**Kick-off: bench balance for small samples**

Research and quality-control laboratories weigh out milligrams of costly substances into vessels that weigh tens of grams. We want a semi-micro analytical balance with a draught shield for them. We plan 2,500 a year. It is a premium instrument: accuracy comes before cost, but the housing shouldn't waste money.

**Weighing**
- Capacity 120 g. It reads 0.01 mg up to 60 g and 0.1 mg above that.
- Vessels up to 70 mm across and 170 mm tall stand wholly on the pan.
- It corrects its own span on command. The user handles no weights.
- A 1 kg vessel set down by mistake does no harm.

**Access**
- Users load from the left, from the right and from above. Each way in is at least 110 mm clear and opens with one finger, with less than 3 N.
- Balances stand in rows, so nothing may reach beyond the width limit, open or shut. There is 150 mm free behind the body.

**Size and place**
- At most 240 mm wide, 380 mm deep and 380 mm high when shut, over handles and feet.
- At most 7 kg, so that one person can move it.
- It must level on benches up to 1 degree out of true in any direction.
- Indoors, 10 to 35 °C, with moving air from ventilation.

**Cleaning**
- Samples get spilled. Whatever lies under the sample lifts out without tools and is wiped with water or 70% ethanol. Spills must not reach the weighing mechanism.
- Dry powders carry static charge, which must not build up round the pan.

**Connections**
- 12 V DC from an outside adapter, plug 5.5 x 2.1 mm.
- One USB type A port for a flash drive.
- One RS-232 port, 9-pole D-sub, with 4-40 UNC screws 25 mm apart.
- A touchscreen that a seated user can read.

Processes and suppliers are open.

---

**Six million steps**

60 g in steps of 0.01 mg is six million steps. A strain-gauge beam is simple, but creep of only 0.02% of the load is 12 mg, or 1,200 steps. I choose force restoration instead. A coil in a magnet's field holds the load at a fixed height, and its current is the reading.

The coil could carry the pan directly. At an estimated 6.3 N/A, 120 g (1.18 N) then needs 187 mA. The coil has 420 turns of about 70 mm in 0.12 mm wire, some 45 ohm, so it would give off 0.187² x 45 = 1.6 W inside the cell. A 1:7 lever, with arms of 8 and 56 mm, cuts this to 1.18 / 7 / 6.3 = 27 mA. Another 3 mA comes from 12 g of dead load that I leave unbalanced, so that the coil always pulls one way. At 30 mA the heat is 0.04 W.

The magnet is samarium cobalt. It still loses about 0.04% per kelvin, which is 24 mg at 60 g, so a temperature probe sits in its core.

**A pan that hardly moves**

The vessel won't always stand in the middle. Two parallel guides, 43.5 mm apart, let the load receiver move only up and down. Knife edges wear and collect dust, so every joint is a beryllium copper flexure: 0.2 mm thick at the guides, 0.1 mm at the pivot and coupling. The lever's crossbar hangs below its pivot and its nose stands above, so pivot and coupling flexures are all in tension and can't buckle.

A cell cut from one block would need no joining, but one bent web scraps it all. I clamp 11 separate flexures under 22 stamped plates. The price is careful assembly on gauge pins. Two set screws bend 2 mm webs in the frame to make the guides parallel.

The lever may move 0.5 mm each way at its stops, 88 mm from the pivot. The receiver then moves 0.5 x 8 / 88 = 0.045 mm. Two pins in larger holes stop the receiver after 0.25 mm sideways; fore and aft, the guides' thicker flexures have to take a knock.

**A kilogram by mistake**

A fixed stop under the pan would need a gap below 0.045 mm, which loose, washable parts can't hold. So the pan support sits on a sprung plunger inside the stem. The spring (1.07 N/mm, compressed 3.1 mm) holds 3.3 N. Pan, support and a 120 g load come to 1.7 N, so the plunger stays still in use. Above 3.3 N it sinks 1.5 mm and the pan's rim lands on six stainless stops, welded to the floor plate. With the load at the centre, the stem then carries 3.3 + 1.5 x 1.07 = 4.9 N. At the pan's edge, friction in the stem takes 2 x 0.2 x 40 / 39 = 41% of the load, so the stem gets up to 4.9 / 0.59 = 8.3 N. With 0.7 N of the receiver's own weight, the coupling's 3 x 0.1 mm neck sees 9.0 / 0.3 = 30 MPa.

Without stops the support itself would land, but its foot is only 10.7 mm in radius, so a load near the pan's edge would tip it. The stops are 9.8 mm high, so the rim lands 0.3 mm before the foot would. They stand 39 mm from the middle and hold the pan out to 39 x cos 30° = 33.8 mm even between two of them. On the 80 mm pan, the middle of any vessel over 2 x (40 - 33.8) = 12.4 mm wide lies within that, and a 1 kg vessel is wider. A closed ring would hold too, but would dam spills up round the collar.

**Its own 100 grams**

A 14 g weight on the lever's long arm would imitate 100 g, but wouldn't notice a change in the lever's ratio. I lay a full 100 g stainless ring on a seat of the stem, so that it tests lever and coil together. A gear motor turns a cam with 0.8 mm of throw. Half a turn lowers the lifting arm's tips by 1.6 x 58 / 19 = 4.9 mm. The ring is down after 2.5 mm, and the arm goes on clear of it. Parked, it is centred by two 60 degree notches and held by a leaf spring, with ribs of the shell 1 mm above.

**Three ways in, none to the side**

Hinged side doors with 110 mm openings would swing far past 240 mm. A lift-off hood gives no separate ways in. So three panes slide rearward, and the top one reaches 103 mm behind the body. Acrylic is lighter but holds charge near the sample, so the panes are 3 mm float glass, 1.3 kg in all.

A side door weighs 2.9 N. With friction of about 0.35 on its track it slides at 1 N. Open, its centre of mass lies behind the track's end, so its front corner presses up against the top rail. That rail is acetal, to keep the glass from wedging. Buttons inside the glass stop the doors; with its button unscrewed, a door slides out.

The 80 mm pan stands inside a 28 mm high ring that shields it from side currents.

**Spills and charge**

Floor plate and ring lie loose, located by three pins. Pan and plate are stainless, the ring is anodised aluminium, left bare underneath so that it conducts. A collar round the stem hole stands 4.3 mm above the plate, inside a groove of the pan support, with about 1.5 mm clear all round. A spill would have to climb the collar to reach the stem, and nothing touches. A bronze contact joins plate and ring to the power inlet's ground, which is earthed if the adapter's output is.

**Housing and feet**

A 200 x 330 x 10 mm steel base plate would be steady, but weighs 5.2 kg, and with the glass leaves 0.5 kg for everything else. The base is die-cast aluminium with 3 mm walls, bosses and a wall round the cell. A steel cover closes the cell off from the warm electronics.

The shell is moulded ABS, because tracks, collar, pins and recesses then come in one piece. Its face slopes 21.5 degrees for the touchscreen. Two front wheels and two rear feet screw in and out with their M6 studs, so all four can carry.

**Making 2,500 a year**

- Rail, frame, handles, buttons, wheels and feet are injection moulded like the shell, with even walls and draft.
- Posts are extruded, one section for left and right.
- Flexures and clamp plates are stamped: 27,500 and 55,000 a year.
- Other flat and folded sheet metal parts are laser cut, which needs no tool. Bends keep generous radii.
- Round metal parts are turned from bar or tube; the magnet is pressed and sintered.
- The cell frame is sawn from an extruded section, then milled at its seats, notches, slits and holes. Receiver and lever are milled from bar.
- Screen, key, gear motor, sensors, sockets, bubble level, pins and screws are bought.

**Order of assembly**

Build the cell first: magnet, coil, lever on gauge pins, guides, receiver, coupling. Screw it to the base, add cover, stem, calibration unit and board. Fit screen, rear sockets and posts to the shell, plug in the cables and screw the shell on from below. Lay in floor plate, ring, support and pan. Slide in the glass, then add rail, top door and frame.

**Check against the brief**

- Capacity: to be tested. It takes 30 mA, if the coil's estimated force holds.
- Readings of 0.01 and 0.1 mg: to be tested.
- Vessels: met. The pan is 80 mm for vessels of 70 mm; 192 mm is clear between the ring's rim and the top frame for their 170 mm.
- Own span correction: met in function; its accuracy is to be tested.
- 1 kg overload: met by calculation, for a vessel anywhere wholly on the pan. The six stops hold the pan out to 33.8 mm from its middle, and the coupling sees 30 MPa; even soft beryllium copper yields only near 200 MPa. To be tested.
- Openings: met, 124 mm at the sides and 131 mm above, against 110 mm.
- Door force: to be tested; I expect 0.4 to 1.5 N.
- Size: met when shut, 209 x 336 x 343 mm of 240 x 380 x 380 mm. Open doors stay within the width and the 150 mm behind. A flash drive on the left has only 240 - 209 = 31 mm, and many are longer, so the USB socket must move to the rear.
- Mass: about 4.5 kg by estimate, to be weighed.
- Levelling: met. Feet 289 mm apart diagonally need 5 mm; each gives 8 mm with 6 mm of thread still engaged.
- 10 to 35 °C: to be tested.
- Cleaning: pan, support, ring and floor plate lift out by hand. How well the collar keeps spills out is to be tested, and so is ethanol on the ABS shell.
- Static: the floor plate and ring are earthed if the adapter's output is, so we must specify one that is. The pan's path runs through the stem, whose hard anodising insulates; its thread and press seat must stay bare. The effect on powders is to be tested.
- Connections: met but for the USB socket's place; the jack is 5.5 x 2.1 mm, and the D-sub's 4-40 screws are 25 mm apart. Screen: a 5 inch panel on the sloping face; how well a seated user reads it is to be tested.
- Cost: not costed; the housing's parts and tools must be priced before release.

Two more points stay open. The doors have no gaskets, so they slide easily but leave small gaps for draughts. If readings wander in a ventilated room, the gaps need overlapping lips. There is no transport lock; the cell relies on its stops, and has none for the receiver fore and aft. The flexures' stress in a knock must be worked out, and a lock added if it is too high.

design.py (build123d, millimetres) builds the pieces and their assembly, and ends with product, the parts list, where each made piece names the folder of its shop programs. Its other words: bodies: what moves as one, the first standing still; joins: how the copies of a body hold; joints: a tree, each at 0 in the pose drawn; lifted: off the floor for this move; stops: copies that meet at the end of a range; loops: pins that close a linkage; followers: pushed along until they touch; springs: their two ends; cables: drawn only; order: each copy with the way it comes from, and how far; show: about six seconds of the product at work; comes_out: pulls right out; bends: pressed aside as the other moves; carries: the load of its use; yearly: how many are made in a year; spec: the ratings, loads, sizes and flows of such a product; aside: pushed off its place meanwhile. Part 1 of 3:

FILE: design.py
from functools import cache
from math import asin, atan, degrees, radians, tan

from build123d import *

SIDES = (-1, 1)
UP, DOWN, LEFT, RIGHT, FRONT, BACK = (0, 0, 1), (0, 0, -1), (-1, 0, 0), (1, 0, 0), (0, -1, 0), (0, 1, 0)
ON_BASE = (Align.CENTER, Align.CENTER, Align.MIN)
HANGING = (Align.CENTER, Align.CENTER, Align.MAX)

# Housing. An outline is (half width, front, rear, front radius, rear radius).
WALL = 3
DECK, FLOOR_Z = 96.5, 95
BOW_FRONT, BOW_REAR = 12, 6
SEAM = Plane(Location((0, 0, 50), (5, 0, 0)))
CREASE = Plane(Location((0, 0, 24.5), (4, 0, 0)))
BOTTOM = Plane(Location((0, 0, 10.5), (2, 0, 0)))
FACE = Plane(Location((0, -94, DECK), (21.5, 0, 0)))
HALF_WIDTH, SIDE_LEAN, SIDE_HEIGHT = 104, 2.5, 70
SEAM_OUTLINE = (HALF_WIDTH, -204, 133, 42, 10)
CREASE_OUTLINE = (97, -194, 127, 38, 10)
DECK_OUTLINE, DECK_FLARE = (95, -260, 128, 42, 8), (127, -260, 144, 42, 12)
FACE_OUTLINE, FACE_FLARE = (97.5, -105, 300, 28, 12), (142, -370, 300, 120, 12)
PLINTH_HALF, PLINTH_NOSE_HALF, PLINTH_Y = 94, 45, (-185, -108, 118)
SCOOP_Y, SCOOP_Z, SCOOP_RAMP = (-54, 61), 91, 10
LIFT_NOTCH = (9, 26)  # lets a fingertip under each side of the floor plate
LEVEL_AT, LEVEL_D, LEVEL_H = (0, 114), 15, 6
TOWERS = [(0, -175, 42), *[(s * 74, y, 70) for s in SIDES for y in (-50, 50)]]  # screws from below
TOWER_CUP = 4  # centres the shell before its hole reaches the stem

# Feet
WHEELS = [(s * 76, -149) for s in SIDES]
WHEEL_D, WHEEL_H, WHEEL_RIBS, WHEEL_PAD_Z = 55, 9.5, 18, 11
REAR_FEET = [(s * 80, 94) for s in SIDES]
FOOT_D, FOOT_H = 29, 12.5
STUD_Z, STUD_BOSS_Z = 6.5, 24  # M6 studs

# Controls, on FACE
FILM = 0.25
OVERLAY_OUTLINE = (94.5, -102, -2, 25, 6)
SCREEN_AT, SCREEN_WINDOW = (0, -44), (116, 66)
SCREEN_GLASS, SCREEN_BODY = (127, 82, 1.1), (121, 76, 5)  # 5 inch panel under its cover glass
KEY_AT, KEY_CAP, KEY_BODY, KEY_TRAVEL = (-76, -32), (13, 12), (16, 15), 0.3
LAMP_AT = (-76, -20)
USB_Y, USB_Z = -118, 60.5
LABEL = (42, 23)
LABEL_PLANE = Plane(
    origin=SEAM.from_local_coords((-HALF_WIDTH + SIDE_LEAN * 14.5 / SIDE_HEIGHT, USB_Y + 4, 0)) + (0, 0, 14.5),
    x_dir=-SEAM.y_dir,
    z_dir=Vector(SIDE_LEAN, 0, SIDE_HEIGHT).cross(SEAM.y_dir),
)
USB_ON_LABEL = tuple(LABEL_PLANE.to_local_coords(Vector(-HALF_WIDTH, USB_Y, USB_Z)))[:2]
USB_ROLL, USB_WALL = 5, 1.2
PORTS = Plane(Location((-63, 126.3, 72.5), (0, 0, 4)) * Rot(-88, 0, 0))  # rear sockets, beside the weigh cell
PORT_RECESS, PORT_WALL, SERIAL_X, JACK_X = (52, 15), 1.5, 8, -17
SERIAL_SCREWS = [(SERIAL_X + s * 12.5, 0) for s in SIDES]  # D-sub 9
JACK_SCREW_D, JACK_SCREW_PITCH = 2.845, 0.635  # 4-40 UNC, as on serial cables

# Draft shield
GLASS, PLAY = 3, 0.3
DOOR_X, DOOR_Y, TRACK_Z = 83, (-73.5, 94), 90
FRONT_PANE_Y, REAR_PANE_Y, PANE_LAP = -81.3, 88.5, 3.2
FRONT_POST, FRONT_PORT = (75, -84, 89.5, -70), (82.5, -78)
REAR_POST, REAR_PORT = (70, 80, 82.5, 94), (77.5, 87)
POST_SCREWS = [(s * x, y) for x, y in (FRONT_PORT, REAR_PORT) for s in SIDES]
POST_TOP, POST_THREAD, POST_BOSS_Z = 325, 12, 86.5
FRAME_Z, FRAME_TOP, FRAME_WALL = 316, 333.5, 2.3
FRAME_SIZE, FRAME_Y = (187, 192), 8
FRAME_CROWN = [(FRAME_Z, 0), (324, 0.9), (FRAME_TOP, 5.2)]
WINDOW, WINDOW_Y = (138, 151), 3.5
RAIL_TOP = 327.5
TOP_DOOR_HALF, TOP_DOOR_Y = 72, (-76, 100)
TOP_GUIDES, TOP_GUIDE_W = [(-72, -46), (-34, 39), (51, 81), (93, 110)], 1.6  # ribs between the screws
FRAME_SCREWS, CUP_Z = [(s * 76, y) for s in SIDES for y in (-40, 45)], 319
RAIL_ROOT, FRAME_ROOT = 0.9, 0.6  # radii at the roots of their walls, ribs and bosses
HANDLE, HANDLE_WALL = (60, 10, 13), 1.5
SIDE_HANDLE_Y, SIDE_HANDLE_Z, TOP_HANDLE_Y = -52.5, 162.5, -61
BUTTON_D, BUTTON_H = 10, 6
SPIGOT_D, HANDLE_HOLE, BUTTON_THREAD = 6, 6.5, (5, 0.8, 9)  # M5: with its button unscrewed, a door slides out at the back
SIDE_TRAVEL = REAR_POST[1] - SIDE_HANDLE_Y - BUTTON_D / 2
TOP_TRAVEL = WINDOW_Y + WINDOW[1] / 2 - TOP_HANDLE_Y - BUTTON_D / 2

# Pan
PAN_Y, PAN_Z, PAN_D, PAN_T, PAN_SPOKES = -7, 107.5, 80, 1.9, 6
PAN_SLOTS, SPOKE = [(21.5, 29.5), (31.5, 38)], 2
FLOOR_T, STEM_HOLE = 1.21, 12
RING_D, RING_H, RING_WALL = 133, 28, 2
RING_PIN_D, RING_PIN_TOP = 4, 99.5  # three pins of the shell locate floor plate and ring
RING_PINS = [(p.position.X, p.position.Y + PAN_Y) for p in PolarLocations(RING_D / 2 - RING_WALL - PLAY - RING_PIN_D / 2, 3, 90).local_locations]
BOSS_D, SUPPORT_D, SUPPORT_Z = 16, 2 * PAN_SLOTS[0][0], 98
PAN_STOP_D, PAN_STOP_H = 6, PAN_Z - SUPPORT_Z + 0.3  # the pan's rim lands on six stops before the support's narrow foot can land and tip
PAN_STOPS = [(p.position.X, p.position.Y + PAN_Y) for p in PolarLocations(PAN_D / 2 - 1, 6).local_locations]
COLLAR_D, COLLAR_TOP = 15.4, 100.5  # keeps spills from the stem; it stands in a groove of the pan support
GROOVE_R, GROOVE_W, GROOVE_DEPTH = (STEM_HOLE + COLLAR_D) / 4, 4.76, 4.8
EARTH_AT, EARTH_Z, EARTH_T, EARTH_W, EARTH_Y = (-52, 72), 92.5, 0.3, 8, (5, -6, -20)  # contact under the floor plate

# Stem: above 3.3 N its plunger gives way, and the pan lands on its stops
STEM_D, STEM_ENDS, STEM_BORE, STEM_SHOULDER, STEM_THREAD = 9, (40, 95), 5, 76, 9
PLUNGER_BORE, PLUNGER_Z, PLUNGER_TRAVEL, PLUG_LENGTH = 4, 56, 3.5, 6
PIN_PLAY, PISTON_PLAY = 0.08, 0.12  # room for the stem's hard anodising, and for its two bores, which are cut from opposite ends
CONE_D, CONE_TIP_D, CONE_TOP = PLUNGER_BORE - PIN_PLAY, 2.8, 103.5
SPRING_D, SPRING_WIRE, SPRING_Z = 4.5, 0.5, STEM_ENDS[0] + PLUG_LENGTH

# Weigh cell
LEAF, GUIDE_LEAF, LEAF_W, LEAF_PITCH, LEAF_GAP = 0.1, 0.2, 6, 11, 4
CLAMP, CLAMP_T = (LEAF_PITCH - LEAF_GAP) / 2, 1.21
LOWER_Z, UPPER_Z = 23.5, 67
RECEIVER_Y, RECEIVER_HALF, RECEIVER_WINDOW = (6, 13), 26, (34, 36.5, 61.5)
COLUMN_Y, CELL_HALF, SHELF_Z = (92, 102), 38, (29.5, 35.5)
GUIDE_Y, GUIDE_T, GUIDE_X, GUIDE_RAIL = (RECEIVER_Y[1] + LEAF_GAP, COLUMN_Y[0] - LEAF_GAP), 4.76, 22, 8
PIVOT_Y, PIVOT_Z, PIVOT_X, PIVOT_POST = 14, 49.5, 11, (24, 31)
COUPLING_PITCH = 22
LEVER_RATIO, BEAM_W, VANE_W, VANE_END = 7, 5, 2, 113
LEVER_Z, LEVER_H = PIVOT_Z + LEAF_GAP / 2, 2 * CLAMP
LEVER_MID, CROSSBAR_MID = LEVER_Z + CLAMP, PIVOT_Z - LEAF_PITCH / 2
# Pins hold lever, receiver and coil true while their screws are tightened; the receiver's stay, without their sleeves, as its stops
GAUGE_D, GAUGE_X = 3, (-5.5, 5.5)
STOP_PIN_D, STOP_PIN_L, STOP_PIN_X, STOP_PIN_GAP = 4, 26, (-21.5, 21.5), 0.25
COIL_Y = PIVOT_Y + LEVER_RATIO * (PIVOT_Y - RECEIVER_Y[0])
POT_D, POT_BORE, POT_FLOOR, MAGNET_D, MAGNET_H, POLE_D, POLE_H = 31, 25, 4, 17, 4, 18, 4
POT_H, POT_SCREWS = POT_FLOOR + MAGNET_H + POLE_H, (-10.5, 10.5)
CORE_D, SLEEVE_D, CORE_BORE, CORE_H = 6, 5.97, GAUGE_D + 0.03, SHELF_Z[1] - SHELF_Z[0] + POT_H
FORMER_BORE, FORMER_SEAT, FORMER_TOP, COIL_ID, COIL_OD, COIL_H = 19, 20.6, 3, 20.7, 24, 5.5
COIL_SCREWS = (-5, 5)
COUNTERWEIGHT_D, COUNTERWEIGHT_H = 7, 7  # it hangs under the pivot, and brings the lever's centre of mass down to that height
COUNTERWEIGHT_AT = (0, PIVOT_Y + CLAMP, CROSSBAR_MID - CLAMP)
STOP_T, STOP_GAP = 1.21, 0.5
NOTCH = (10, LEVER_Z - STOP_GAP)
LEVER_DROP, LEVER_RISE = (degrees(atan(STOP_GAP / (y - PIVOT_Y))) for y in (COLUMN_Y[1], COLUMN_Y[1] + STOP_T))
SENSOR_SCREWS, SENSOR_Z = (-12, 12), 46.5
TERMINAL_AT = (14, 38)
TRIM_ROOT, TRIM_Z, TRIM_SLIT = 14, 55, 2  # set screws spread two slits to make the guides parallel
TRIM_HINGE_D, TRIM_WEB = 9, 2
TRIM_HINGES = [(s * TRIM_ROOT, UPPER_Z - TRIM_WEB - TRIM_HINGE_D / 2) for s in SIDES]
TRIM_SCREWS = [(s * 34, sum(COLUMN_Y) / 2) for s in SIDES]
CELL_SCREWS = [(s * 32.5, y) for s in SIDES for y in (40, 80)]
CANTILEVER_SCREWS, TAP_DEPTH = (-8, 8), 7.5
STEM_Z = UPPER_Z + GUIDE_T

# The cell's box: a cover that stands on a wall of the base. Sizes are inside
COVER_T, COVER_HALF, COVER_Y, COVER_Z, COVER_FOOT = 0.76, 41, (0, 119), (38, 72.5), 52
COVER_SCREWS, COVER_WINDOW = [(s * 47, 60) for s in SIDES], (29, 15.5, 65.5)
RIM_W, LEAD_NOTCHES = 2.4, (10, 108)

# Calibration unit
WEIGHT_D, WEIGHT_H, WEIGHT_BORE = 46, 8.5, 14  # 100 g
WEIGHT_Z, WEIGHT_DROP = 77.5, 2.5
VEE_DEPTH, VEE_ANGLE = 6, 60  # two notches under the weight, and the arm's tips in them
SEAT_D, SEAT_Z = 18.5, WEIGHT_Z - WEIGHT_DROP
GUARD_Z = WEIGHT_Z + WEIGHT_H + 1  # ribs of the shell keep the weight on the tips in any shock
RETAINER_T, RETAINER_SCREWS, CLINCH_D = 0.61, [(s * 7, -62) for s in SIDES], 4.2
RETAINER_PRELOAD = 3  # degrees: 1.4 mm and 2.3 N at its tips
BRACKET_T, BRACKET_HALF, BRACKET_FOOT, BRACKET_Y, BRACKET_Z = 1.52, 18, 34, (-72, -36), 50
BRACKET_TOP = WEIGHT_Z + WEIGHT_H + 2
BRACKET_SCREWS = [(-28.5, -66), (-28.5, -42), (28.5, -66)]
CAM_Y, CAM_Z, CAM_X, CAM_D, CAM_W, CAM_THROW = -46, 60, 11, 10, 5, 0.8
MOTOR_SCREWS, CAM_BORE = (-4.5, 4.5), 3.02
ARM_T, ARM_HALF, ARM_Y, ARM_PIVOT = 1.21, 17.6, (-71, -38), (-65, 73.5)
ARM_Z = CAM_Z + CAM_THROW + CAM_D / 2
VEE_X = (ARM_HALF - ARM_T - PLAY, ARM_HALF + PLAY)
HOME_SENSOR_AT, HOME_SENSOR_T = (0, -44), 3.5

# Main board
BOARD_X, BOARD_Y, BOARD_Z, BOARD_T = (-96, 64), (-148, -78), 55, 1.6
BOARD_SCREWS = [(x, y) for x in (-84, 54) for y in (-86, -135)]
STANDOFF = 30
USB_MOUTH = -101.3
USB_LEGS = [(USB_MOUTH + 10.3, USB_Y + s * 6.57) for s in SIDES]
HEADERS = {
    "power": (-75, -83), "serial": (-62, -83), "motor": (-49, -83), "home": (-36, -83), "probe": (-22, -83),
    "sensor": (-6, -83), "coil": (15, -83), "key": (-76, -143), "lamp": (-65, -143), "screen": (-48, -143),
}


def at(origin, way, x_dir=None):
    """A place whose z axis points along way."""
    return Plane(origin, x_dir=x_dir, z_dir=way).location


def plan(outline, inset=0, bows=(BOW_FRONT, BOW_REAR)):
    """A rounded outline with a bowed front and back."""
    half, front, rear = outline[0] - inset, outline[1] + inset, outline[2] - inset
    with BuildSketch() as sketch:
        with BuildLine():
            nose = ThreePointArc((-half, front + bows[0]), (0, front), (half, front + bows[0]))
            if bows[1]:
                tail = ThreePointArc((half, rear - bows[1]), (0, rear), (-half, rear - bows[1]))
            else:
                tail = Line((half, rear), (-half, rear))
            Line(nose @ 1, tail @ 0)
            Line(tail @ 1, nose @ 0)
        make_face()
        fillet(sketch.vertices().sort_by(Axis.Y)[:2], outline[3] - inset)
        fillet(sketch.vertices().sort_by(Axis.Y)[-2:], outline[4] - inset)
    return sketch.sketch


def rounded(points):
    """A face from corners (x, y) or (x, y, radius)."""
    with BuildSketch() as sketch:
        with BuildLine():
            Polyline([p[:2] for p in points], close=True)
        make_face()
        for x, y, radius in (p for p in points if len(p) > 2):
            fillet(sketch.vertices().sort_by_distance((x, y, 0))[0], radius)
    return sketch.sketch


def both_sides(half):
    """The corners of an outline that is symmetric about x = 0, from its right half."""
    return [*half, *[(-x, *rest) for x, *rest in reversed(half)]]


def box_corners(x0, y0, x1, y1, radius):
    return [(x0, y0, radius), (x1, y0, radius), (x1, y1, radius), (x0, y1, radius)]


def turned(profile):
    """A round piece about z from its (radius, z) profile."""
    with BuildPart() as piece:
        with BuildSketch(Plane.XZ):
            add(rounded(profile))
        revolve(axis=Axis.Z)
    return piece.part


def tube(outer, inner, height):
    with BuildPart() as piece:
        with BuildSketch():
            Circle(outer / 2)
            Circle(inner / 2, mode=Mode.SUBTRACT)
        extrude(amount=height)
    return piece.part


def peg(x, y, z, d, length, draft):
    """A drafted boss or core pin, d across at its tip z; it runs up by length, or down if that is negative."""
    root = d / 2 + abs(length) * tan(radians(draft))
    return Solid.make_cone(d / 2, root, abs(length), Plane((x, y, z), z_dir=UP if length > 0 else DOWN))


def bore(start, way, d, depth):
    """A drilled hole with the drill's point."""
    return at(start, way) * turned([(0, 0), (d / 2, 0), (d / 2, depth), (0, depth + 0.3 * d)])


def edges_at(piece, z):
    """The edges of a piece's level faces at the height z."""
    return piece.faces().filter_by(Plane.XY).filter_by_position(Axis.Z, z - 0.01, z + 0.01).edges()


# ---------------------------------------------------------------- housing

@cache
def shell_form(inset):
    """The shell as a solid, its faces moved in by inset."""
    leaning = (HALF_WIDTH - SIDE_LEAN, SEAM_OUTLINE[1] + SIDE_LEAN, SEAM_OUTLINE[2] - SIDE_LEAN, *SEAM_OUTLINE[3:])
    with BuildPart() as form:
        loft([SEAM * plan(SEAM_OUTLINE, inset), Pos(Z=SIDE_HEIGHT) * (SEAM * plan(leaning, inset))])
        loft([Pos(Z=DECK - 80) * plan(DECK_FLARE, inset), Pos(Z=DECK) * plan(DECK_OUTLINE, inset)], mode=Mode.INTERSECT)
        loft([FACE.offset(-130 - inset) * plan(FACE_FLARE, inset), FACE.offset(-inset) * plan(FACE_OUTLINE, inset)], mode=Mode.INTERSECT)
        if inset:
            split(bisect_by=Plane.XY.offset(DECK - inset), keep=Keep.BOTTOM)
            fillet(form.edges() - form.faces().filter_by(SEAM).edges(), WALL / 2)
        else:
            top = form.faces().filter_by(Plane.XY) + form.faces().filter_by(FACE)
            fillet(top.edges(), 2)
        # recess for the floor plate
        with BuildSketch(Plane.XY.offset(FLOOR_Z - inset)):
            add(rounded(box_corners(-DOOR_X - 1, FRONT_PANE_Y - PLAY - inset, DOOR_X + 1, REAR_PANE_Y + GLASS + PLAY + inset, 1)))
        extrude(amount=10, mode=Mode.SUBTRACT)
        # door tracks and finger scoops
        with BuildPart(mode=Mode.PRIVATE) as track:
            with BuildSketch(Plane.XY.offset(TRACK_Z - inset)):
                add(rounded(box_corners(DOOR_X - PLAY - inset, DOOR_Y[0] - 1 - inset, DOOR_X + GLASS + PLAY + inset, 140, 0.5 + inset)))
            extrude(amount=12, taper=-1)
            with BuildSketch(Plane.YZ.offset(DOOR_X + 1)):
                low, high = SCOOP_Z - inset, DECK + 2 - inset
                add(rounded([(SCOOP_Y[0] - inset, high), (SCOOP_Y[0] + SCOOP_RAMP - inset, low, 12), (SCOOP_Y[1] - SCOOP_RAMP + inset, low, 12), (SCOOP_Y[1] + inset, high)]))
            extrude(amount=30)
            with BuildSketch(Plane.XY.offset(SCOOP_Z - 0.5 - inset)):
                add(rounded(box_corners(DOOR_X - LIFT_NOTCH[0] - inset, PAN_Y - LIFT_NOTCH[1] / 2 - inset, DOOR_X + 2, PAN_Y + LIFT_NOTCH[1] / 2 + inset, 2)))
            extrude(amount=12, taper=-2)
        with BuildSketch(Plane.XY.offset(EARTH_Z - inset)):
            with Locations((EARTH_AT[0], EARTH_AT[1] + (EARTH_Y[0] + EARTH_Y[2]) / 2)):
                RectangleRounded(EARTH_W + 1 + 2 * inset, EARTH_Y[0] - EARTH_Y[2] + 3 + 2 * inset, 1 + inset)
        extrude(amount=10, taper=-2, mode=Mode.SUBTRACT)
        add([track.part, mirror(track.part, Plane.YZ, mode=Mode.PRIVATE)], mode=Mode.SUBTRACT)
        add(peg(*LEVEL_AT, DECK - LEVEL_H - inset, LEVEL_D + 0.2 + inset, 12, 1), mode=Mode.SUBTRACT)
    return form.part


def shell_hollow():
    """The room inside the shell, rounded where tracks, scoops and pockets hang into it"""
    with BuildPart() as hollow:
        add(shell_form(WALL))
        fillet(edges_at(hollow, FLOOR_Z - WALL).filter_by_position(Axis.Y, FRONT_PORT[1], REAR_PANE_Y), WALL / 2)
        fillet(edges_at(hollow, SCOOP_Z - WALL).filter_by(lambda edge: abs(edge.center().X) > DECK_OUTLINE[0]), WALL / 2)
        fillet(edges_at(hollow, DECK - WALL), WALL / 3)
    return hollow.part


@cache
def usb_opening():
    with BuildPart() as cut:
        with BuildSketch(LABEL_PLANE.offset(-FILM)):
            RectangleRounded(*LABEL, 2)
        extrude(amount=50, dir=LEFT)
        with BuildSketch(LABEL_PLANE.offset(-WALL - 1)):
            with Locations(USB_ON_LABEL):
                RectangleRounded(16.4, 8.4, 1, rotation=USB_ROLL)  # for the 16 x 8 body of a USB A plug
        extrude(amount=10, dir=LEFT)
    return cut.part


@cache
def usb_channel():
    """Thins the wall from the seam up, so that the shell comes down over a socket that reaches its window"""
    with BuildPart() as cut:
        with BuildSketch(LABEL_PLANE.offset(-FILM - USB_WALL)):
            with Locations(Pos(USB_ON_LABEL) * Rot(Z=USB_ROLL)):
                add(rounded(both_sides([(11, -25), (10, 6.5, 1)])))
        extrude(amount=WALL, dir=RIGHT)
    return cut.part


@cache
def port_openings():
    """Recess and holes for the serial socket and the power jack"""
    with BuildPart() as cut:
        with BuildSketch(PORTS):
            RectangleRounded(*PORT_RECESS, 2)
        extrude(amount=50, dir=BACK)
        with BuildSketch(PORTS.offset(-PORT_WALL - 1)):
            with Locations((SERIAL_X, 0)):
                RectangleRounded(19, 10.6, 2)
            with Locations(SERIAL_SCREWS):
                Circle(1.7)
            with Locations((JACK_X, 0)):
                Circle(4.2)
        extrude(amount=10, dir=BACK)
    return cut.part


def on_face(point, depth=0):
    return FACE.from_local_coords((*point, -depth))


@cache
def make_shell():
    with BuildPart() as shell:
        add(shell_form(0))
        add(shell_hollow(), mode=Mode.SUBTRACT)
        # screw bosses and the pad behind the sockets
        with BuildPart(mode=Mode.PRIVATE) as inside:
            add([peg(x, y, z, 7.4, 40, 0.6) for x, y, z in TOWERS])
            add([peg(x, y, POST_BOSS_Z, 9, 10, 1) for x, y in POST_SCREWS])
            with BuildSketch(PORTS.offset(-PORT_WALL)):
                with Locations((0, -4)):
                    Rectangle(PORT_RECESS[0] + 6, 28)
            extrude(amount=6, taper=-10)
            add(shell_form(WALL / 2), mode=Mode.INTERSECT)
        add(inside.part)
        add([peg(x, y, (on_face((0, -89), WALL).Z if x == 0 else FLOOR_Z - WALL - 1), 2.7, -40, 0.3) for x, y, z in TOWERS], mode=Mode.SUBTRACT)
        # seats of the posts
        with BuildSketch(Plane.XY.offset(FLOOR_Z)):
            for x0, y0, x1, y1 in (FRONT_POST, REAR_POST):
                add(rounded([(x0 - PLAY, y0 - PLAY), (x1 + PLAY, y0 - PLAY, 9 if y0 < 0 else 1), (x1 + PLAY, y1 + PLAY), (x0 - PLAY, y1 + PLAY)]))
            mirror(about=Plane.YZ)
        extrude(amount=5, mode=Mode.SUBTRACT)
        # collar round the stem, pins for the ring, and the guard over the calibration weight
        add(peg(0, PAN_Y, COLLAR_TOP, COLLAR_D, FLOOR_Z - COLLAR_TOP, 1))
        add(peg(0, PAN_Y, FLOOR_Z, STEM_HOLE, COLLAR_TOP - FLOOR_Z, 1), mode=Mode.SUBTRACT)
        add([peg(x, y, RING_PIN_TOP, RING_PIN_D - 0.2, FLOOR_Z - RING_PIN_TOP, 1) for x, y in RING_PINS])
        with BuildSketch(Plane.XY.offset(FLOOR_Z - WALL)):
            with Locations([(s * sum(VEE_X) / 2, PAN_Y) for s in SIDES]):
                RectangleRounded(2, 26, 0.6)
        extrude(amount=GUARD_Z - FLOOR_Z + WALL, taper=1)
        with BuildSketch(Plane.XY.offset(POST_BOSS_Z)):
            with Locations(POST_SCREWS):
                Circle(2.25)
            with Locations((0, PAN_Y)):
                Circle(STEM_HOLE / 2)
            with Locations(EARTH_AT):
                Circle(1.6)
        extrude(amount=FLOOR_Z - POST_BOSS_Z, mode=Mode.SUBTRACT)
        # recesses in the sloping face, all open straight upward
        with BuildSketch(FACE.offset(-FILM)):
            add(plan(OVERLAY_OUTLINE, -PLAY, (BOW_FRONT, 0)))
        extrude(amount=1, mode=Mode.SUBTRACT)
        with BuildSketch(FACE.offset(-FILM - SCREEN_GLASS[2])):
            for centre, size in ((SCREEN_AT, SCREEN_GLASS), (KEY_AT, KEY_BODY)):
                with Locations((centre[0], centre[1] - 0.25)):
                    RectangleRounded(size[0] + 0.6, size[1] + 1, 0.8)
        extrude(amount=3, dir=UP, mode=Mode.SUBTRACT)
        with BuildSketch(FACE.offset(-WALL - 0.5)):
            with Locations((SCREEN_AT[0], SCREEN_AT[1] - 0.5)):
                RectangleRounded(SCREEN_BODY[0] + 1, SCREEN_BODY[1] + 2, 0.8)
            with Locations(KEY_AT):
                RectangleRounded(8, 6, 1)
        extrude(amount=5, dir=UP, mode=Mode.SUBTRACT)
        with Locations(on_face(LAMP_AT)):
            Cylinder(1.55, 12, mode=Mode.SUBTRACT)
        add([usb_opening(), usb_channel(), port_openings()], mode=Mode.SUBTRACT)
    return shell.part


@cache
def base_form(inset):
    """The base as a solid, its faces moved in by inset."""
    nose, step, rear = PLINTH_Y[0] + inset, PLINTH_Y[1] + inset, PLINTH_Y[2] - inset
    half, nose_half = PLINTH_HALF - inset, PLINTH_NOSE_HALF - inset
    with BuildPart() as form:
        rim = SEAM * plan(SEAM_OUTLINE, 1.1 * inset)
        loft([rim, Pos(Z=-2) * rim, CREASE.offset(inset) * plan(CREASE_OUTLINE, 0.75 * inset)], ruled=True)
        with BuildSketch(BOTTOM.offset(inset)):
            add(rounded(both_sides([(nose_half, nose, 8 - inset), (nose_half, step, 8 + inset), (half, step, 6 - inset), (half, rear, 10 - inset)])))
        extrude(amount=22, taper=-5)
        fillet(form.faces().filter_by(BOTTOM).sort_by(Axis.Z)[0].edges(), 2.5 - inset / 3)
        add([peg(x, y, WHEEL_PAD_Z + inset, 36 - 2 * inset, 7, 15) for x, y in WHEELS])
        add([peg(x, y, FOOT_H + inset, 22 - 2 * inset, 5, 5) for x, y in REAR_FEET])
    return form.part


def tower_core(x, y, z, grow=0):
    return peg(x, y, z - WALL + grow, 8.5 + 2 * grow, -z, 1.5)


def base_holes():
    """(x, y, top of the boss, thread, depth)"""
    return [
        *[(x, y, SHELF_Z[0], 4, 10) for x, y in CELL_SCREWS],
        *[(x, y, COVER_Z[0], 3, 7) for x, y in COVER_SCREWS],
        *[(x, y, BOARD_Z - STANDOFF, 3, 7) for x, y in BOARD_SCREWS],
        *[(x, y, BRACKET_Z - STANDOFF, 3, 7) for x, y in BRACKET_SCREWS],
    ]


def cell_wall():
    """The lower half of the cell's box, with notches for its leads"""
    def outline(out):
        return rounded(box_corners(-COVER_HALF - out, COVER_Y[0] - out, COVER_HALF + out, COVER_Y[1] + out, 2 + out))

    top = COVER_Z[0]
    with BuildPart() as wall:
        extrude(Pos(Z=top) * outline((COVER_T + RIM_W) / 2), amount=30, dir=DOWN, taper=-1.5)
        with BuildSketch(Plane.XY.offset(top)):
            with Locations((0, COVER_SCREWS[0][1])):
                Rectangle(2 * COVER_SCREWS[1][0], 4)
        extrude(amount=-30, taper=-1.5)
        extrude(Pos(Z=top) * outline((COVER_T - RIM_W) / 2), amount=30, dir=DOWN, taper=1.5, mode=Mode.SUBTRACT)
        with BuildSketch(Plane.YZ.offset(CELL_HALF)):
            with Locations([(y, top) for y in LEAD_NOTCHES]):
                add(rounded(both_sides([(3, -5, 2), (4, 1)])))
        extrude(amount=8, mode=Mode.SUBTRACT)
    return wall.part


@cache
def base_casting():
    with BuildPart() as base:
        add(base_form(0))
        add(base_form(WALL), mode=Mode.SUBTRACT)
        # bosses for the cell, the standoffs and the feet
        with BuildPart(mode=Mode.PRIVATE) as bosses:
            add([peg(x, y, z, d + 4.5, -z, 2) for x, y, z, d, depth in base_holes()])
            add([peg(x, y, STUD_BOSS_Z, 11, -STUD_BOSS_Z, 2) for x, y in WHEELS + REAR_FEET])
            add([tower_core(*tower, WALL) for tower in TOWERS])
            add([peg(x, y, z + TOWER_CUP, 13.4, -TOWER_CUP, 2) - peg(x, y, z, 8, TOWER_CUP, 10) for x, y, z in TOWERS])
            add(cell_wall())
            split(bisect_by=BOTTOM.offset(WALL / 2))
            add(base_form(WALL / 2) + extrude(SEAM * plan(SEAM_OUTLINE, 5), amount=40, mode=Mode.PRIVATE), mode=Mode.INTERSECT)
        add(bosses.part)
        add([tower_core(*tower) for tower in TOWERS], mode=Mode.SUBTRACT)
        with Locations([(x, y, z) for x, y, z in TOWERS]):
            Cylinder(1.95, 4 * WALL, mode=Mode.SUBTRACT)
    return base.part


def make_base():
    with BuildPart() as base:
        add(base_casting())
        add([bore((x, y, z), DOWN, d, depth) for x, y, z, d, depth in base_holes()], mode=Mode.SUBTRACT)
        with Locations(WHEELS + REAR_FEET):
            Cylinder(3, STUD_BOSS_Z, align=ON_BASE, mode=Mode.SUBTRACT)
    return base.part


def make_stud():
    with BuildPart() as stud:
        with BuildSketch():
            RegularPolygon(5, 6, major_radius=False)
        extrude(amount=4)
        Cylinder(3, 20, align=HANGING)
    return stud.part


STUD_PLACE = at((0, 0, STUD_Z), DOWN, RIGHT)


def make_wheel():
    with BuildPart() as wheel:
        for d, ribs, rib, height in ((WHEEL_D, WHEEL_RIBS, 1, 4.5), (WHEEL_D - 2.5, 2 * WHEEL_RIBS, 0.8, WHEEL_H - 1)):
            add(peg(0, 0, 1 + height, d, -height, 1))
            add([peg(*tuple(p.position)[:2], 1 + height, 2 * rib, -height, 1) for p in PolarLocations(d / 2, ribs).local_locations])
        add(peg(0, 0, 3.5, WHEEL_D - 7.5, WHEEL_H, 1), mode=Mode.SUBTRACT)
        add([peg(0, 0, WHEEL_H - 0.5, 15, 2 - WHEEL_H, 1), peg(0, 0, 0, 14, 1, 45)])
        add(STUD_PLACE * make_stud(), mode=Mode.SUBTRACT)
    return wheel.part


def make_foot():
    r = FOOT_D / 2
    with BuildPart() as foot:
        add(turned([(0, 0), (r, 0), (r - 0.2, 7, 1.5), (11, 7), (10.8, FOOT_H), (8.3, FOOT_H), (8.2, 9), (0, 9)]))
        add(peg(0, 0, 4.5, 2 * r - 7, -4.5, 2) - peg(0, 0, 0, 15, 5, 2), mode=Mode.SUBTRACT)
        add(STUD_PLACE * make_stud(), mode=Mode.SUBTRACT)
    return foot.part


def overlay_face():
    with BuildSketch() as overlay:
        add(plan(OVERLAY_OUTLINE, 0, (BOW_FRONT, 0)))
        with Locations(SCREEN_AT):
            RectangleRounded(*SCREEN_WINDOW, 0.5, mode=Mode.SUBTRACT)
        with Locations(KEY_AT):
            RectangleRounded(KEY_CAP[0] + 0.6, KEY_CAP[1] + 0.6, 1.3, mode=Mode.SUBTRACT)
        with Locations(LAMP_AT):
            Circle(1.7, mode=Mode.SUBTRACT)
    return overlay.sketch


def make_overlay():
    with BuildPart() as overlay:
        extrude(overlay_face(), amount=FILM, dir=UP)
    return overlay.part


# ---------------------------------------------------------------- draft shield

def front_post_section():
    x0, y0, x1, y1 = FRONT_POST
    pane, door = (FRONT_PANE_Y - PLAY, FRONT_PANE_Y + GLASS + PLAY), (DOOR_X - PLAY, DOOR_X + GLASS + PLAY)
    root = x0 + PANE_LAP + PLAY
    return [
        (x0, y0, 0.5), (x1, y0, 9), (x1, y1, 0.5), (door[1], y1, 0.4), (door[1], DOOR_Y[0]), (door[0], DOOR_Y[0]), (door[0], y1, 0.4),
        (x0, y1, 3), (x0, pane[1], 0.4), (root, pane[1]), (root, pane[0]), (x0, pane[0], 0.4),
    ]


def rear_post_section():
    x0, y0, x1, y1 = REAR_POST
    pane, root = (REAR_PANE_Y - PLAY, REAR_PANE_Y + GLASS + PLAY), x0 + PANE_LAP + PLAY
    return [(x0, y0, 6.5), (x1, y0, 0.8), (x1, y1, 0.8), (x0, y1, 0.5), (x0, pane[1], 0.4), (root, pane[1]), (root, pane[0]), (x0, pane[0], 0.4)]


def post(section, port):
    length = POST_TOP - FLOOR_Z
    with BuildPart() as piece:
        with BuildSketch():
            add(rounded(section))
            with Locations(port):
                Circle(1.65, mode=Mode.SUBTRACT)
        extrude(amount=length, dir=UP)
        with Locations([(*port, z) for z in (0, length - POST_THREAD)]):
            Cylinder(2, POST_THREAD, align=ON_BASE, mode=Mode.SUBTRACT)
    return piece.part


def make_front_post():
    return post(front_post_section(), FRONT_PORT)


def make_rear_post():
    return post(rear_post_section(), REAR_PORT)


PANE_TOP = POST_TOP - 0.7
DOOR_TOP = POST_TOP - RAIL_ROOT  # the side doors run under the radii of the rail's grooves
PANES = {  # outline, and the hole for the handle
    "front": (box_corners(-FRONT_POST[0] - PANE_LAP, FLOOR_Z, FRONT_POST[0] + PANE_LAP, PANE_TOP, 1), []),
    "rear": (box_corners(-REAR_POST[0] - PANE_LAP, FLOOR_Z, REAR_POST[0] + PANE_LAP, PANE_TOP, 1), []),
    "side": (box_corners(DOOR_Y[0], TRACK_Z, DOOR_Y[1], DOOR_TOP, 1), [(SIDE_HANDLE_Y, SIDE_HANDLE_Z)]),
    "top": (box_corners(-TOP_DOOR_HALF, TOP_DOOR_Y[0], TOP_DOOR_HALF, TOP_DOOR_Y[1], 2), [(0, TOP_HANDLE_Y)]),
}


def make_pane(kind):
    outline, holes = PANES[kind]
    with BuildPart() as pane:
        with BuildSketch():
            add(rounded(outline))
            for hole in holes:
                with Locations(hole):
                    Circle(HANDLE_HOLE / 2, mode=Mode.SUBTRACT)
        extrude(amount=GLASS, dir=UP)
    return pane.part


@cache
def frame_form(inset):
    with BuildPart() as form:
        for z, crown in FRAME_CROWN:
            with BuildSketch(Plane.XY.offset(z)):
                with Locations((0, FRAME_Y)):
                    RectangleRounded(*(side - 2 * (crown + inset) for side in FRAME_SIZE), 11 - crown - inset)
        loft()
        if inset:
            split(bisect_by=Plane.XY.offset(FRAME_TOP - inset), keep=Keep.BOTTOM)
        fillet(form.edges().group_by(Axis.Z)[-1], 2)
    return form.part


@cache
def door_slots():
    """Where the doors leave the top frame at the back"""
    with BuildPart() as slots:
        for x, width, top in ((0, 2 * (TOP_DOOR_HALF + PLAY + TOP_GUIDE_W) + 1, FRAME_TOP - FRAME_WALL), *[(s * (DOOR_X + GLASS / 2), GLASS + 1, POST_TOP) for s in SIDES]):
            with BuildSketch(Plane.XY.offset(top)):
                with Locations((x, TOP_DOOR_Y[1] + 2)):
                    Rectangle(width, 18)
            extrude(amount=FRAME_Z - top, taper=-4)
    return slots.part


def make_top_frame():
    ceiling = FRAME_TOP - FRAME_WALL
    with BuildPart() as frame:
        add(frame_form(0))
        add(frame_form(FRAME_WALL), mode=Mode.SUBTRACT)
        # front stop of the top door, and screw bosses
        with BuildSketch(Plane.XY.offset(ceiling)):
            add(rounded(box_corners(-TOP_DOOR_HALF, TOP_DOOR_Y[0] - 1.4, TOP_DOOR_HALF, TOP_DOOR_Y[0], 0.6)))
        extrude(amount=2.9, dir=DOWN)
        add([peg(x, y, CUP_Z + 2, 6, ceiling - CUP_Z - 2, 1) for x, y in FRAME_SCREWS])
        fillet(edges_at(frame, ceiling), FRAME_ROOT)
        add([peg(x, y, ceiling, 2.2, CUP_Z - ceiling, 0.5) for x, y in FRAME_SCREWS], mode=Mode.SUBTRACT)
        with BuildSketch(Plane.XY.offset(ceiling)):
            with Locations((0, WINDOW_Y)):
                RectangleRounded(*WINDOW, 4)
        extrude(amount=FRAME_WALL, taper=-3, mode=Mode.SUBTRACT)
        add(door_slots(), mode=Mode.SUBTRACT)
    return frame.part


def rail_cups():
    return [peg(x, y, CUP_Z + 2, 7, RAIL_TOP - CUP_Z - 2, 1) for x, y in FRAME_SCREWS]


def make_top_rail():
    """The inner half of the top frame: it ties the posts and guides all three doors, on acetal so that they can't wedge."""
    outer, back, guide = DOOR_X + GLASS + PLAY + 1.7, TOP_DOOR_Y[1], TOP_DOOR_HALF + PLAY
    with BuildSketch() as outline:
        add(rounded(box_corners(-outer, FRONT_POST[1] + 1, outer, back - 1, 7)))
        add(rounded(box_corners(-guide - TOP_GUIDE_W, back - 7, guide + TOP_GUIDE_W, TOP_GUIDES[-1][1], 0.6)))
    with BuildPart() as rail:
        # the plate is trimmed to its outline once the walls' roots are rounded
        with BuildSketch(Plane.XY.offset(POST_TOP)):
            Rectangle(3 * outer, 3 * back)
        extrude(amount=RAIL_TOP - POST_TOP)
        with BuildSketch(Plane.XY.offset(POST_TOP)):
            with Locations((0, WINDOW_Y)):
                RectangleRounded(WINDOW[0] + 3.6, WINDOW[1] + 3.6, 5.8)
        extrude(amount=FRAME_Z - POST_TOP, taper=0.5)
        # door guides, back wall and screw cups
        with BuildSketch(Plane.XY.offset(POST_TOP)):
            add(rounded(box_corners(DOOR_X - PLAY - 1.7, FRONT_POST[3] + 1.5, DOOR_X - PLAY, REAR_POST[1] - 1.5, 0.5)))
            add(rounded(box_corners(outer - 1.7, FRONT_POST[3] + 1.5, outer, back - 8, 0.5)))
            mirror(about=Plane.YZ)
            add(rounded(box_corners(-TOP_DOOR_HALF, back - 2.8, TOP_DOOR_HALF, back - 1, 0.5)))
        extrude(amount=8, dir=DOWN, taper=0.6)
        add([peg(x, y, CUP_Z, 12.6, POST_TOP - CUP_Z, 1) for x, y in FRAME_SCREWS])
        fillet(edges_at(rail, POST_TOP).filter_by_position(Axis.X, -outer - 1, outer + 1).filter_by_position(Axis.Y, -back, back), RAIL_ROOT)
        extrude(Pos(Z=FRAME_Z) * outline.sketch, amount=RAIL_TOP - FRAME_Z, dir=UP, mode=Mode.INTERSECT)
        with BuildSketch(Plane.XY.offset(RAIL_TOP)):
            add([rounded(box_corners(guide, front, guide + TOP_GUIDE_W, rear, 0.6)) for front, rear in TOP_GUIDES])
            mirror(about=Plane.YZ)
        extrude(amount=GLASS - 0.2, dir=UP)
        add(rail_cups(), mode=Mode.SUBTRACT)
        with BuildSketch(Plane.XY.offset(RAIL_TOP)):
            with Locations((0, WINDOW_Y)):
                RectangleRounded(*WINDOW, 4)
        extrude(amount=FRAME_Z - RAIL_TOP, taper=-0.6, mode=Mode.SUBTRACT)
        with BuildSketch(Plane.XY.offset(CUP_Z)):
            with Locations(FRAME_SCREWS):
                Circle(1.6)
            with Locations(POST_SCREWS):
                Circle(2.25)
        extrude(amount=RAIL_TOP - CUP_Z, mode=Mode.SUBTRACT)
    return rail.part


def handle_form(inset):
    length, width, height = HANDLE
    with BuildPart() as form:
        with BuildSketch():
            RectangleRounded(length - 2 * inset, width - 2 * inset, 2.6 - inset)
        with BuildSketch(Plane.XY.offset(height)):
            RectangleRounded(length - 6 - 2 * inset, width - 3 - 2 * inset, 2 - inset)
        loft()
        with BuildSketch(Plane.XZ):
            with Locations((0, height - 150.2)):
                Circle(150 - inset)
        extrude(amount=width, both=True, mode=Mode.INTERSECT)
        if not inset:
            fillet(form.faces().sort_by(Axis.Z)[-1].edges(), 1)
    return form.part


def make_handle():
    with BuildPart() as handle:
        add(handle_form(0))
        with BuildPart(mode=Mode.SUBTRACT) as hollow:
            add(handle_form(HANDLE_WALL) - peg(0, 0, 0, 8.4, HANDLE[2], 1))
            fillet(hollow.edges() - edges_at(hollow, 0), HANDLE_WALL / 2)
        Cylinder(BUTTON_THREAD[0] / 2, HANDLE[2] - 2, align=ON_BASE, mode=Mode.SUBTRACT)
    return handle.part


def make_button():
    r, spigot, screw, tip = BUTTON_D / 2, SPIGOT_D / 2, BUTTON_THREAD[0] / 2, -GLASS - BUTTON_THREAD[2]
    with BuildPart() as button:
        add(turned([
            (0, BUTTON_H), (r - 0.1, BUTTON_H, 0.8), (r, 0), (r - 1, 0), (r - 1.05, 3), (spigot + 0.05, 3),
            (spigot, PLAY - GLASS), (screw, PLAY - GLASS), (screw, tip + 0.5), (screw - 0.5, tip), (0, tip),
        ]))
        add(peg(0, 0, BUTTON_H - 2, 2.2, tip - BUTTON_H, 0.5), mode=Mode.SUBTRACT)
    return button.part


# ---------------------------------------------------------------- pan

def floor_outline():
    half, front, rear = DOOR_X - 2 * PLAY, FRONT_PANE_Y + GLASS + PLAY, REAR_PANE_Y - PLAY
    fx, fy, rx, ry = FRONT_POST[0] - 0.5, FRONT_POST[3] + 0.5, REAR_POST[0] - 0.5, REAR_POST[1] - 0.5
    return both_sides([(fx, front, 1), (fx, fy, 3), (half, fy, 1), (half, ry, 1), (rx, ry, 6), (rx, rear, 1)])


def make_floor_plate():
    with BuildPart() as plate:
        with BuildSketch():
            add(rounded(floor_outline()))
            with Locations((0, PAN_Y)):
                Circle(COLLAR_D / 2 + 0.5, mode=Mode.SUBTRACT)
            with Locations(RING_PINS):
                Circle(RING_PIN_D / 2 + 0.4, mode=Mode.SUBTRACT)
        extrude(amount=FLOOR_T, dir=UP)
    return plate.part


def leaf_spring(blank, bend, tip, t):
    """A blank that lies flat as far as y = bend, and runs on straight to tip (y, z)."""
    side = [(bend + 2 * (bend - tip[0]), 0), (bend, 0), tip]
    with BuildPart() as spring:
        extrude(Pos(Z=-5) * blank, amount=10, dir=UP)
        with BuildSketch(Plane.YZ):
            add(rounded(side + [(y, z + t) for y, z in reversed(side)]))
        extrude(amount=20, both=True, mode=Mode.INTERSECT)
    return spring.part


EARTH_RISE = FLOOR_Z - EARTH_Z - EARTH_T


def earth_blank():
    with BuildSketch() as blank:
        add(rounded(box_corners(-EARTH_W / 2, EARTH_Y[2], EARTH_W / 2, EARTH_Y[0], 1)))
        Circle(1.6, mode=Mode.SUBTRACT)
    return blank.sketch


def make_earth_contact():
    """Presses under the floor plate, and drains its charge and the ring's"""
    return leaf_spring(earth_blank(), EARTH_Y[1], (EARTH_Y[2], EARTH_RISE), EARTH_T)


def ring_profile():
    r, bore_r, edge = RING_D / 2, RING_D / 2 - RING_WALL, 0.3
    return [(bore_r, 0), (r - edge, 0), (r, edge), (r, RING_H - edge), (r - edge, RING_H), (bore_r + edge, RING_H), (bore_r, RING_H - edge)]


def make_draft_ring():
    return turned(ring_profile())


def make_pan():
    with BuildPart() as pan:
        with BuildSketch(mode=Mode.PRIVATE) as slots:
            for inner, outer in reversed(PAN_SLOTS):
                Circle(outer)
                Circle(inner, mode=Mode.SUBTRACT)
            with PolarLocations(PAN_D / 4, PAN_SPOKES, 30):
                Rectangle(PAN_D / 2, SPOKE, mode=Mode.SUBTRACT)
            fillet(slots.vertices(), 1)
        with BuildSketch():
            Circle(PAN_D / 2)
            add(slots.sketch, mode=Mode.SUBTRACT)
        extrude(amount=PAN_T)
    return pan.part


def make_pan_stop():
    """Stands on the floor plate, under the pan's rim"""
    r = PAN_STOP_D / 2
    return turned([(0, 0), (r, 0), (r, PAN_STOP_H, 0.5), (0, PAN_STOP_H)])


def make_pan_boss():
    """Centres the pan in its support"""
    with BuildPart() as boss:
        Cylinder(BOSS_D / 2, PAN_T, align=ON_BASE)
    return boss.part


def support_profile():
    top, cone, recess, skirt = PAN_Z - SUPPORT_Z, CONE_TOP - SUPPORT_Z, BOSS_D / 2 + 0.2, GROOVE_R + GROOVE_W / 2 + 1.5
    floor = top - PAN_T - 0.6
    return [
        (CONE_D / 2, 0), (skirt, 0), (skirt, top - 3), (SUPPORT_D / 2, top - 1.2), (SUPPORT_D / 2, top),
        (recess, top), (recess, floor), (CONE_TIP_D / 2, floor), (CONE_TIP_D / 2, cone),
    ]


def make_pan_support():
    with BuildPart() as support:
        add(turned(support_profile()))
        add(tube(2 * GROOVE_R + GROOVE_W, 2 * GROOVE_R - GROOVE_W, GROOVE_DEPTH), mode=Mode.SUBTRACT)
    return support.part


# ---------------------------------------------------------------- weigh cell

def shoulder(d):
    """Where the drill's point, the plunger's seat in the stem, is d across."""
    return d / 2, STEM_SHOULDER + 0.3 * (STEM_BORE - d)


def stem_profile():
    """From the top: the sleeve, the cone and flat seat of the calibration weight, the press seat and the tail."""
    (low, top), r, cone, rim = STEM_ENDS, STEM_D / 2, WEIGHT_BORE / 2 - 0.5, SEAT_D / 2
    tight, tail = r + 0.015, r - 0.2
    return [
        (r, top), (r, SEAT_Z + cone - r), (cone, SEAT_Z), (rim, SEAT_Z),
        (rim, STEM_Z), (tight, STEM_Z), (tight, UPPER_Z), (tail, UPPER_Z - 1), (tail, low),
    ]


def make_stem():
    low, top = STEM_ENDS
    thread_end = low + STEM_THREAD
    inside = [(3, low), (3, thread_end), (STEM_BORE / 2, thread_end), shoulder(STEM_BORE), shoulder(PLUNGER_BORE), (PLUNGER_BORE / 2, top)]
    return turned(stem_profile() + inside)


def plunger_profile():
    """From the tip: the support's cone, the pin, the chamfered piston that guides it low down, and the tail inside the spring."""
    piston, lead_in, tail = STEM_BORE - PISTON_PLAY, (0.2, 0.4), 1.6
    return [
        (CONE_TIP_D / 2, CONE_TOP), (CONE_D / 2, SUPPORT_Z), shoulder(CONE_D), shoulder(piston - 2 * lead_in[0]),
        (piston / 2, STEM_SHOULDER - lead_in[1]), (piston / 2, PLUNGER_Z), (tail, PLUNGER_Z), (tail, SPRING_Z + PLUNGER_TRAVEL),
    ]


def make_plunger():
    return turned([(0, CONE_TOP), *plunger_profile(), (0, SPRING_Z + PLUNGER_TRAVEL)])


def make_overload_spring():
    return tube(SPRING_D, SPRING_D - 2 * SPRING_WIRE, PLUNGER_Z - SPRING_Z)


def leaf_outline(pitch):
    """A strip along y with one neck between its clamped ends."""
    half, end = LEAF_W / 2, pitch / 2 + LEAF_W / 2
    neck = pitch / 2 - CLAMP - 0.5
    return both_sides([(half, -end, 1), (half, -neck, 0.4), (half / 2, -neck, 0.8), (half / 2, neck, 0.8), (half, neck, 0.4), (half, end, 1)])


def make_flexure(t, pitch=LEAF_PITCH):
    with BuildPart() as leaf:
        with BuildSketch():
            add(rounded(leaf_outline(pitch)))
            with GridLocations(0, pitch, 1, 2):
                Circle(1.35, mode=Mode.SUBTRACT)
        extrude(amount=t, dir=UP)
    return leaf.part


def make_clamp_plate():
    """It holds a flexure down right to the edge of its seat."""
    with BuildPart() as plate:
        with BuildSketch():
            RectangleRounded(2 * CLAMP, 2 * CLAMP, 0.6)
            Circle(1.35, mode=Mode.SUBTRACT)
        extrude(amount=CLAMP_T)
    return plate.part

def cell_section(stock=0):
    """The extruded section in (y, z); stock stands on the seats that are milled. The lever hangs from the post's overhang."""
    (front, back), (low, high), top = PIVOT_POST, SHELF_Z, LEVER_Z + LEVER_H
    return [
        (front, low, 1), (COLUMN_Y[0], low, 1), (COLUMN_Y[0], LOWER_Z - stock), (COLUMN_Y[1], LOWER_Z - stock),
        (COLUMN_Y[1], UPPER_Z + stock), (COLUMN_Y[0], UPPER_Z + stock), (COLUMN_Y[0], high, 3),
        (back, high, 3), (back, top, 3), (PIVOT_Y - stock, top), (PIVOT_Y - stock, LEVER_Z), (front, LEVER_Z, 2),
    ]


def cell_taps():
    """M2.5 holes of the cell frame: (mouth, way in)"""
    return [
        *[((s * GUIDE_X, COLUMN_Y[0] + CLAMP, z), way) for s in SIDES for z, way in ((UPPER_Z, DOWN), (LOWER_Z, UP))],
        *[((s * PIVOT_X, PIVOT_Y, LEVER_MID), BACK) for s in SIDES],
        *[((x, COLUMN_Y[1], SENSOR_Z), FRONT) for x in SENSOR_SCREWS],
    ]


CELL_HOLES = [(4.5, CELL_SCREWS), (3.4, [(x, COIL_Y) for x in POT_SCREWS])]
POST_HOLES = [(GAUGE_D, GAUGE_X), (STOP_PIN_D - 0.02, STOP_PIN_X)]
POST_NOTCH_Z = LEVER_Z - 2


def make_cell_frame():
    with BuildPart() as frame:
        with BuildSketch(Plane.YZ):
            add(rounded(cell_section()))
        extrude(amount=CELL_HALF, both=True)
        with Locations((0, sum(COLUMN_Y) / 2, NOTCH[1]), (0, PIVOT_POST[0], POST_NOTCH_Z)):
            Box(NOTCH[0], 22, UPPER_Z, align=ON_BASE, mode=Mode.SUBTRACT)
        with Locations([(s * (TRIM_ROOT + CELL_HALF / 2), sum(COLUMN_Y) / 2, TRIM_Z) for s in SIDES]):
            Box(CELL_HALF, 12, TRIM_SLIT, align=ON_BASE, mode=Mode.SUBTRACT)
        with Locations([(x, y, TRIM_Z) for x, y in TRIM_SCREWS]):
            Cylinder(1.5, UPPER_Z, align=ON_BASE, mode=Mode.SUBTRACT)
        add([bore((x, COLUMN_Y[1], z), FRONT, TRIM_HINGE_D, 11) for x, z in TRIM_HINGES], mode=Mode.SUBTRACT)
        add([bore((x, PIVOT_POST[0], CROSSBAR_MID), BACK, d, 8) for d, places in POST_HOLES for x in places], mode=Mode.SUBTRACT)
        for d, places in [*CELL_HOLES, (CORE_D, [(0, COIL_Y)])]:
            with Locations(places):
                Cylinder(d / 2, SHELF_Z[1] + 1, align=ON_BASE, mode=Mode.SUBTRACT)
        add([bore(mouth, way, 2.5, TAP_DEPTH) for mouth, way in cell_taps()], mode=Mode.SUBTRACT)
    return frame.part


def receiver_outlines():
    """Outside and window, in (x, z)"""
    width, low, high = RECEIVER_WINDOW
    return box_corners(-RECEIVER_HALF, LOWER_Z, RECEIVER_HALF, UPPER_Z, 1), box_corners(-width / 2, low, width / 2, high, 3.5)


def receiver_taps():
    """(mouth, way in, depth)"""
    y = sum(RECEIVER_Y) / 2
    return [
        *[((s * GUIDE_X, y, z), way, TAP_DEPTH) for s in SIDES for z, way in ((UPPER_Z, DOWN), (LOWER_Z, UP))],
        *[((x, y, UPPER_Z), DOWN, TAP_DEPTH) for x in CANTILEVER_SCREWS],
        ((0, RECEIVER_Y[0], LEVER_MID - COUPLING_PITCH), BACK, 9),
    ]


def make_receiver():
    outside, window = receiver_outlines()
    with BuildPart() as receiver:
        with BuildSketch(Plane.XZ.offset(-RECEIVER_Y[0])):
            add(rounded(outside))
            add(rounded(window), mode=Mode.SUBTRACT)
            with Locations([(x, CROSSBAR_MID) for x in STOP_PIN_X]):
                Circle(STOP_PIN_D / 2 + STOP_PIN_GAP, mode=Mode.SUBTRACT)
        extrude(amount=RECEIVER_Y[1] - RECEIVER_Y[0], dir=BACK)
        add([bore(mouth, way, 2.5, depth) for mouth, way, depth in receiver_taps()], mode=Mode.SUBTRACT)
    return receiver.part


def guide_outlines():
    half, rail = RECEIVER_HALF, GUIDE_RAIL
    return box_corners(-half, GUIDE_Y[0], half, GUIDE_Y[1], 1), box_corners(rail - half, GUIDE_Y[0] + rail, half - rail, GUIDE_Y[1] - rail, 4)


GUIDE_TAPS = [(s * GUIDE_X, y) for s in SIDES for y in (GUIDE_Y[0] + CLAMP, GUIDE_Y[1] - CLAMP)]


def make_guide():
    outside, window = guide_outlines()
    with BuildPart() as guide:
        with BuildSketch():
            add(rounded(outside))
            add(rounded(window), mode=Mode.SUBTRACT)
            with Locations(GUIDE_TAPS):
                Circle(1.25, mode=Mode.SUBTRACT)
        extrude(amount=GUIDE_T, dir=UP)
    return guide.part


CROSSBAR = box_corners(-PIVOT_X - CLAMP, PIVOT_Y, PIVOT_X + CLAMP, PIVOT_Y + 2 * CLAMP, 0.3)


def lever_outline():
    """The beam from above: nose, pad for the coil, and vane."""
    nose, beam, pad = CLAMP, BEAM_W / 2, 4
    back, neck = PIVOT_Y + 2 * CLAMP, COLUMN_Y[1] + 3
    return both_sides([
        (nose, RECEIVER_Y[0]), (nose, back + 1, 4), (beam, back + 5, 4),
        (beam, COIL_Y - 12, 4), (pad, COIL_Y - 8, 4), (pad, COIL_Y + 8, 4), (beam, COIL_Y + 12, 4),
        (beam, neck), (VANE_W / 2, neck + 2.5, 3.5), (VANE_W / 2, VANE_END),
    ])


LEVER_TAPS = [((0, RECEIVER_Y[0], LEVER_MID), TAP_DEPTH), *[((s * PIVOT_X, PIVOT_Y, CROSSBAR_MID), 9) for s in SIDES]]
LEVER_HOLES = [(3, [COIL_Y + y for y in COIL_SCREWS]), (GAUGE_D + 1, [COIL_Y])]
SLIT_AT = (VANE_W / 2, VANE_END - 2.5, LEVER_MID)
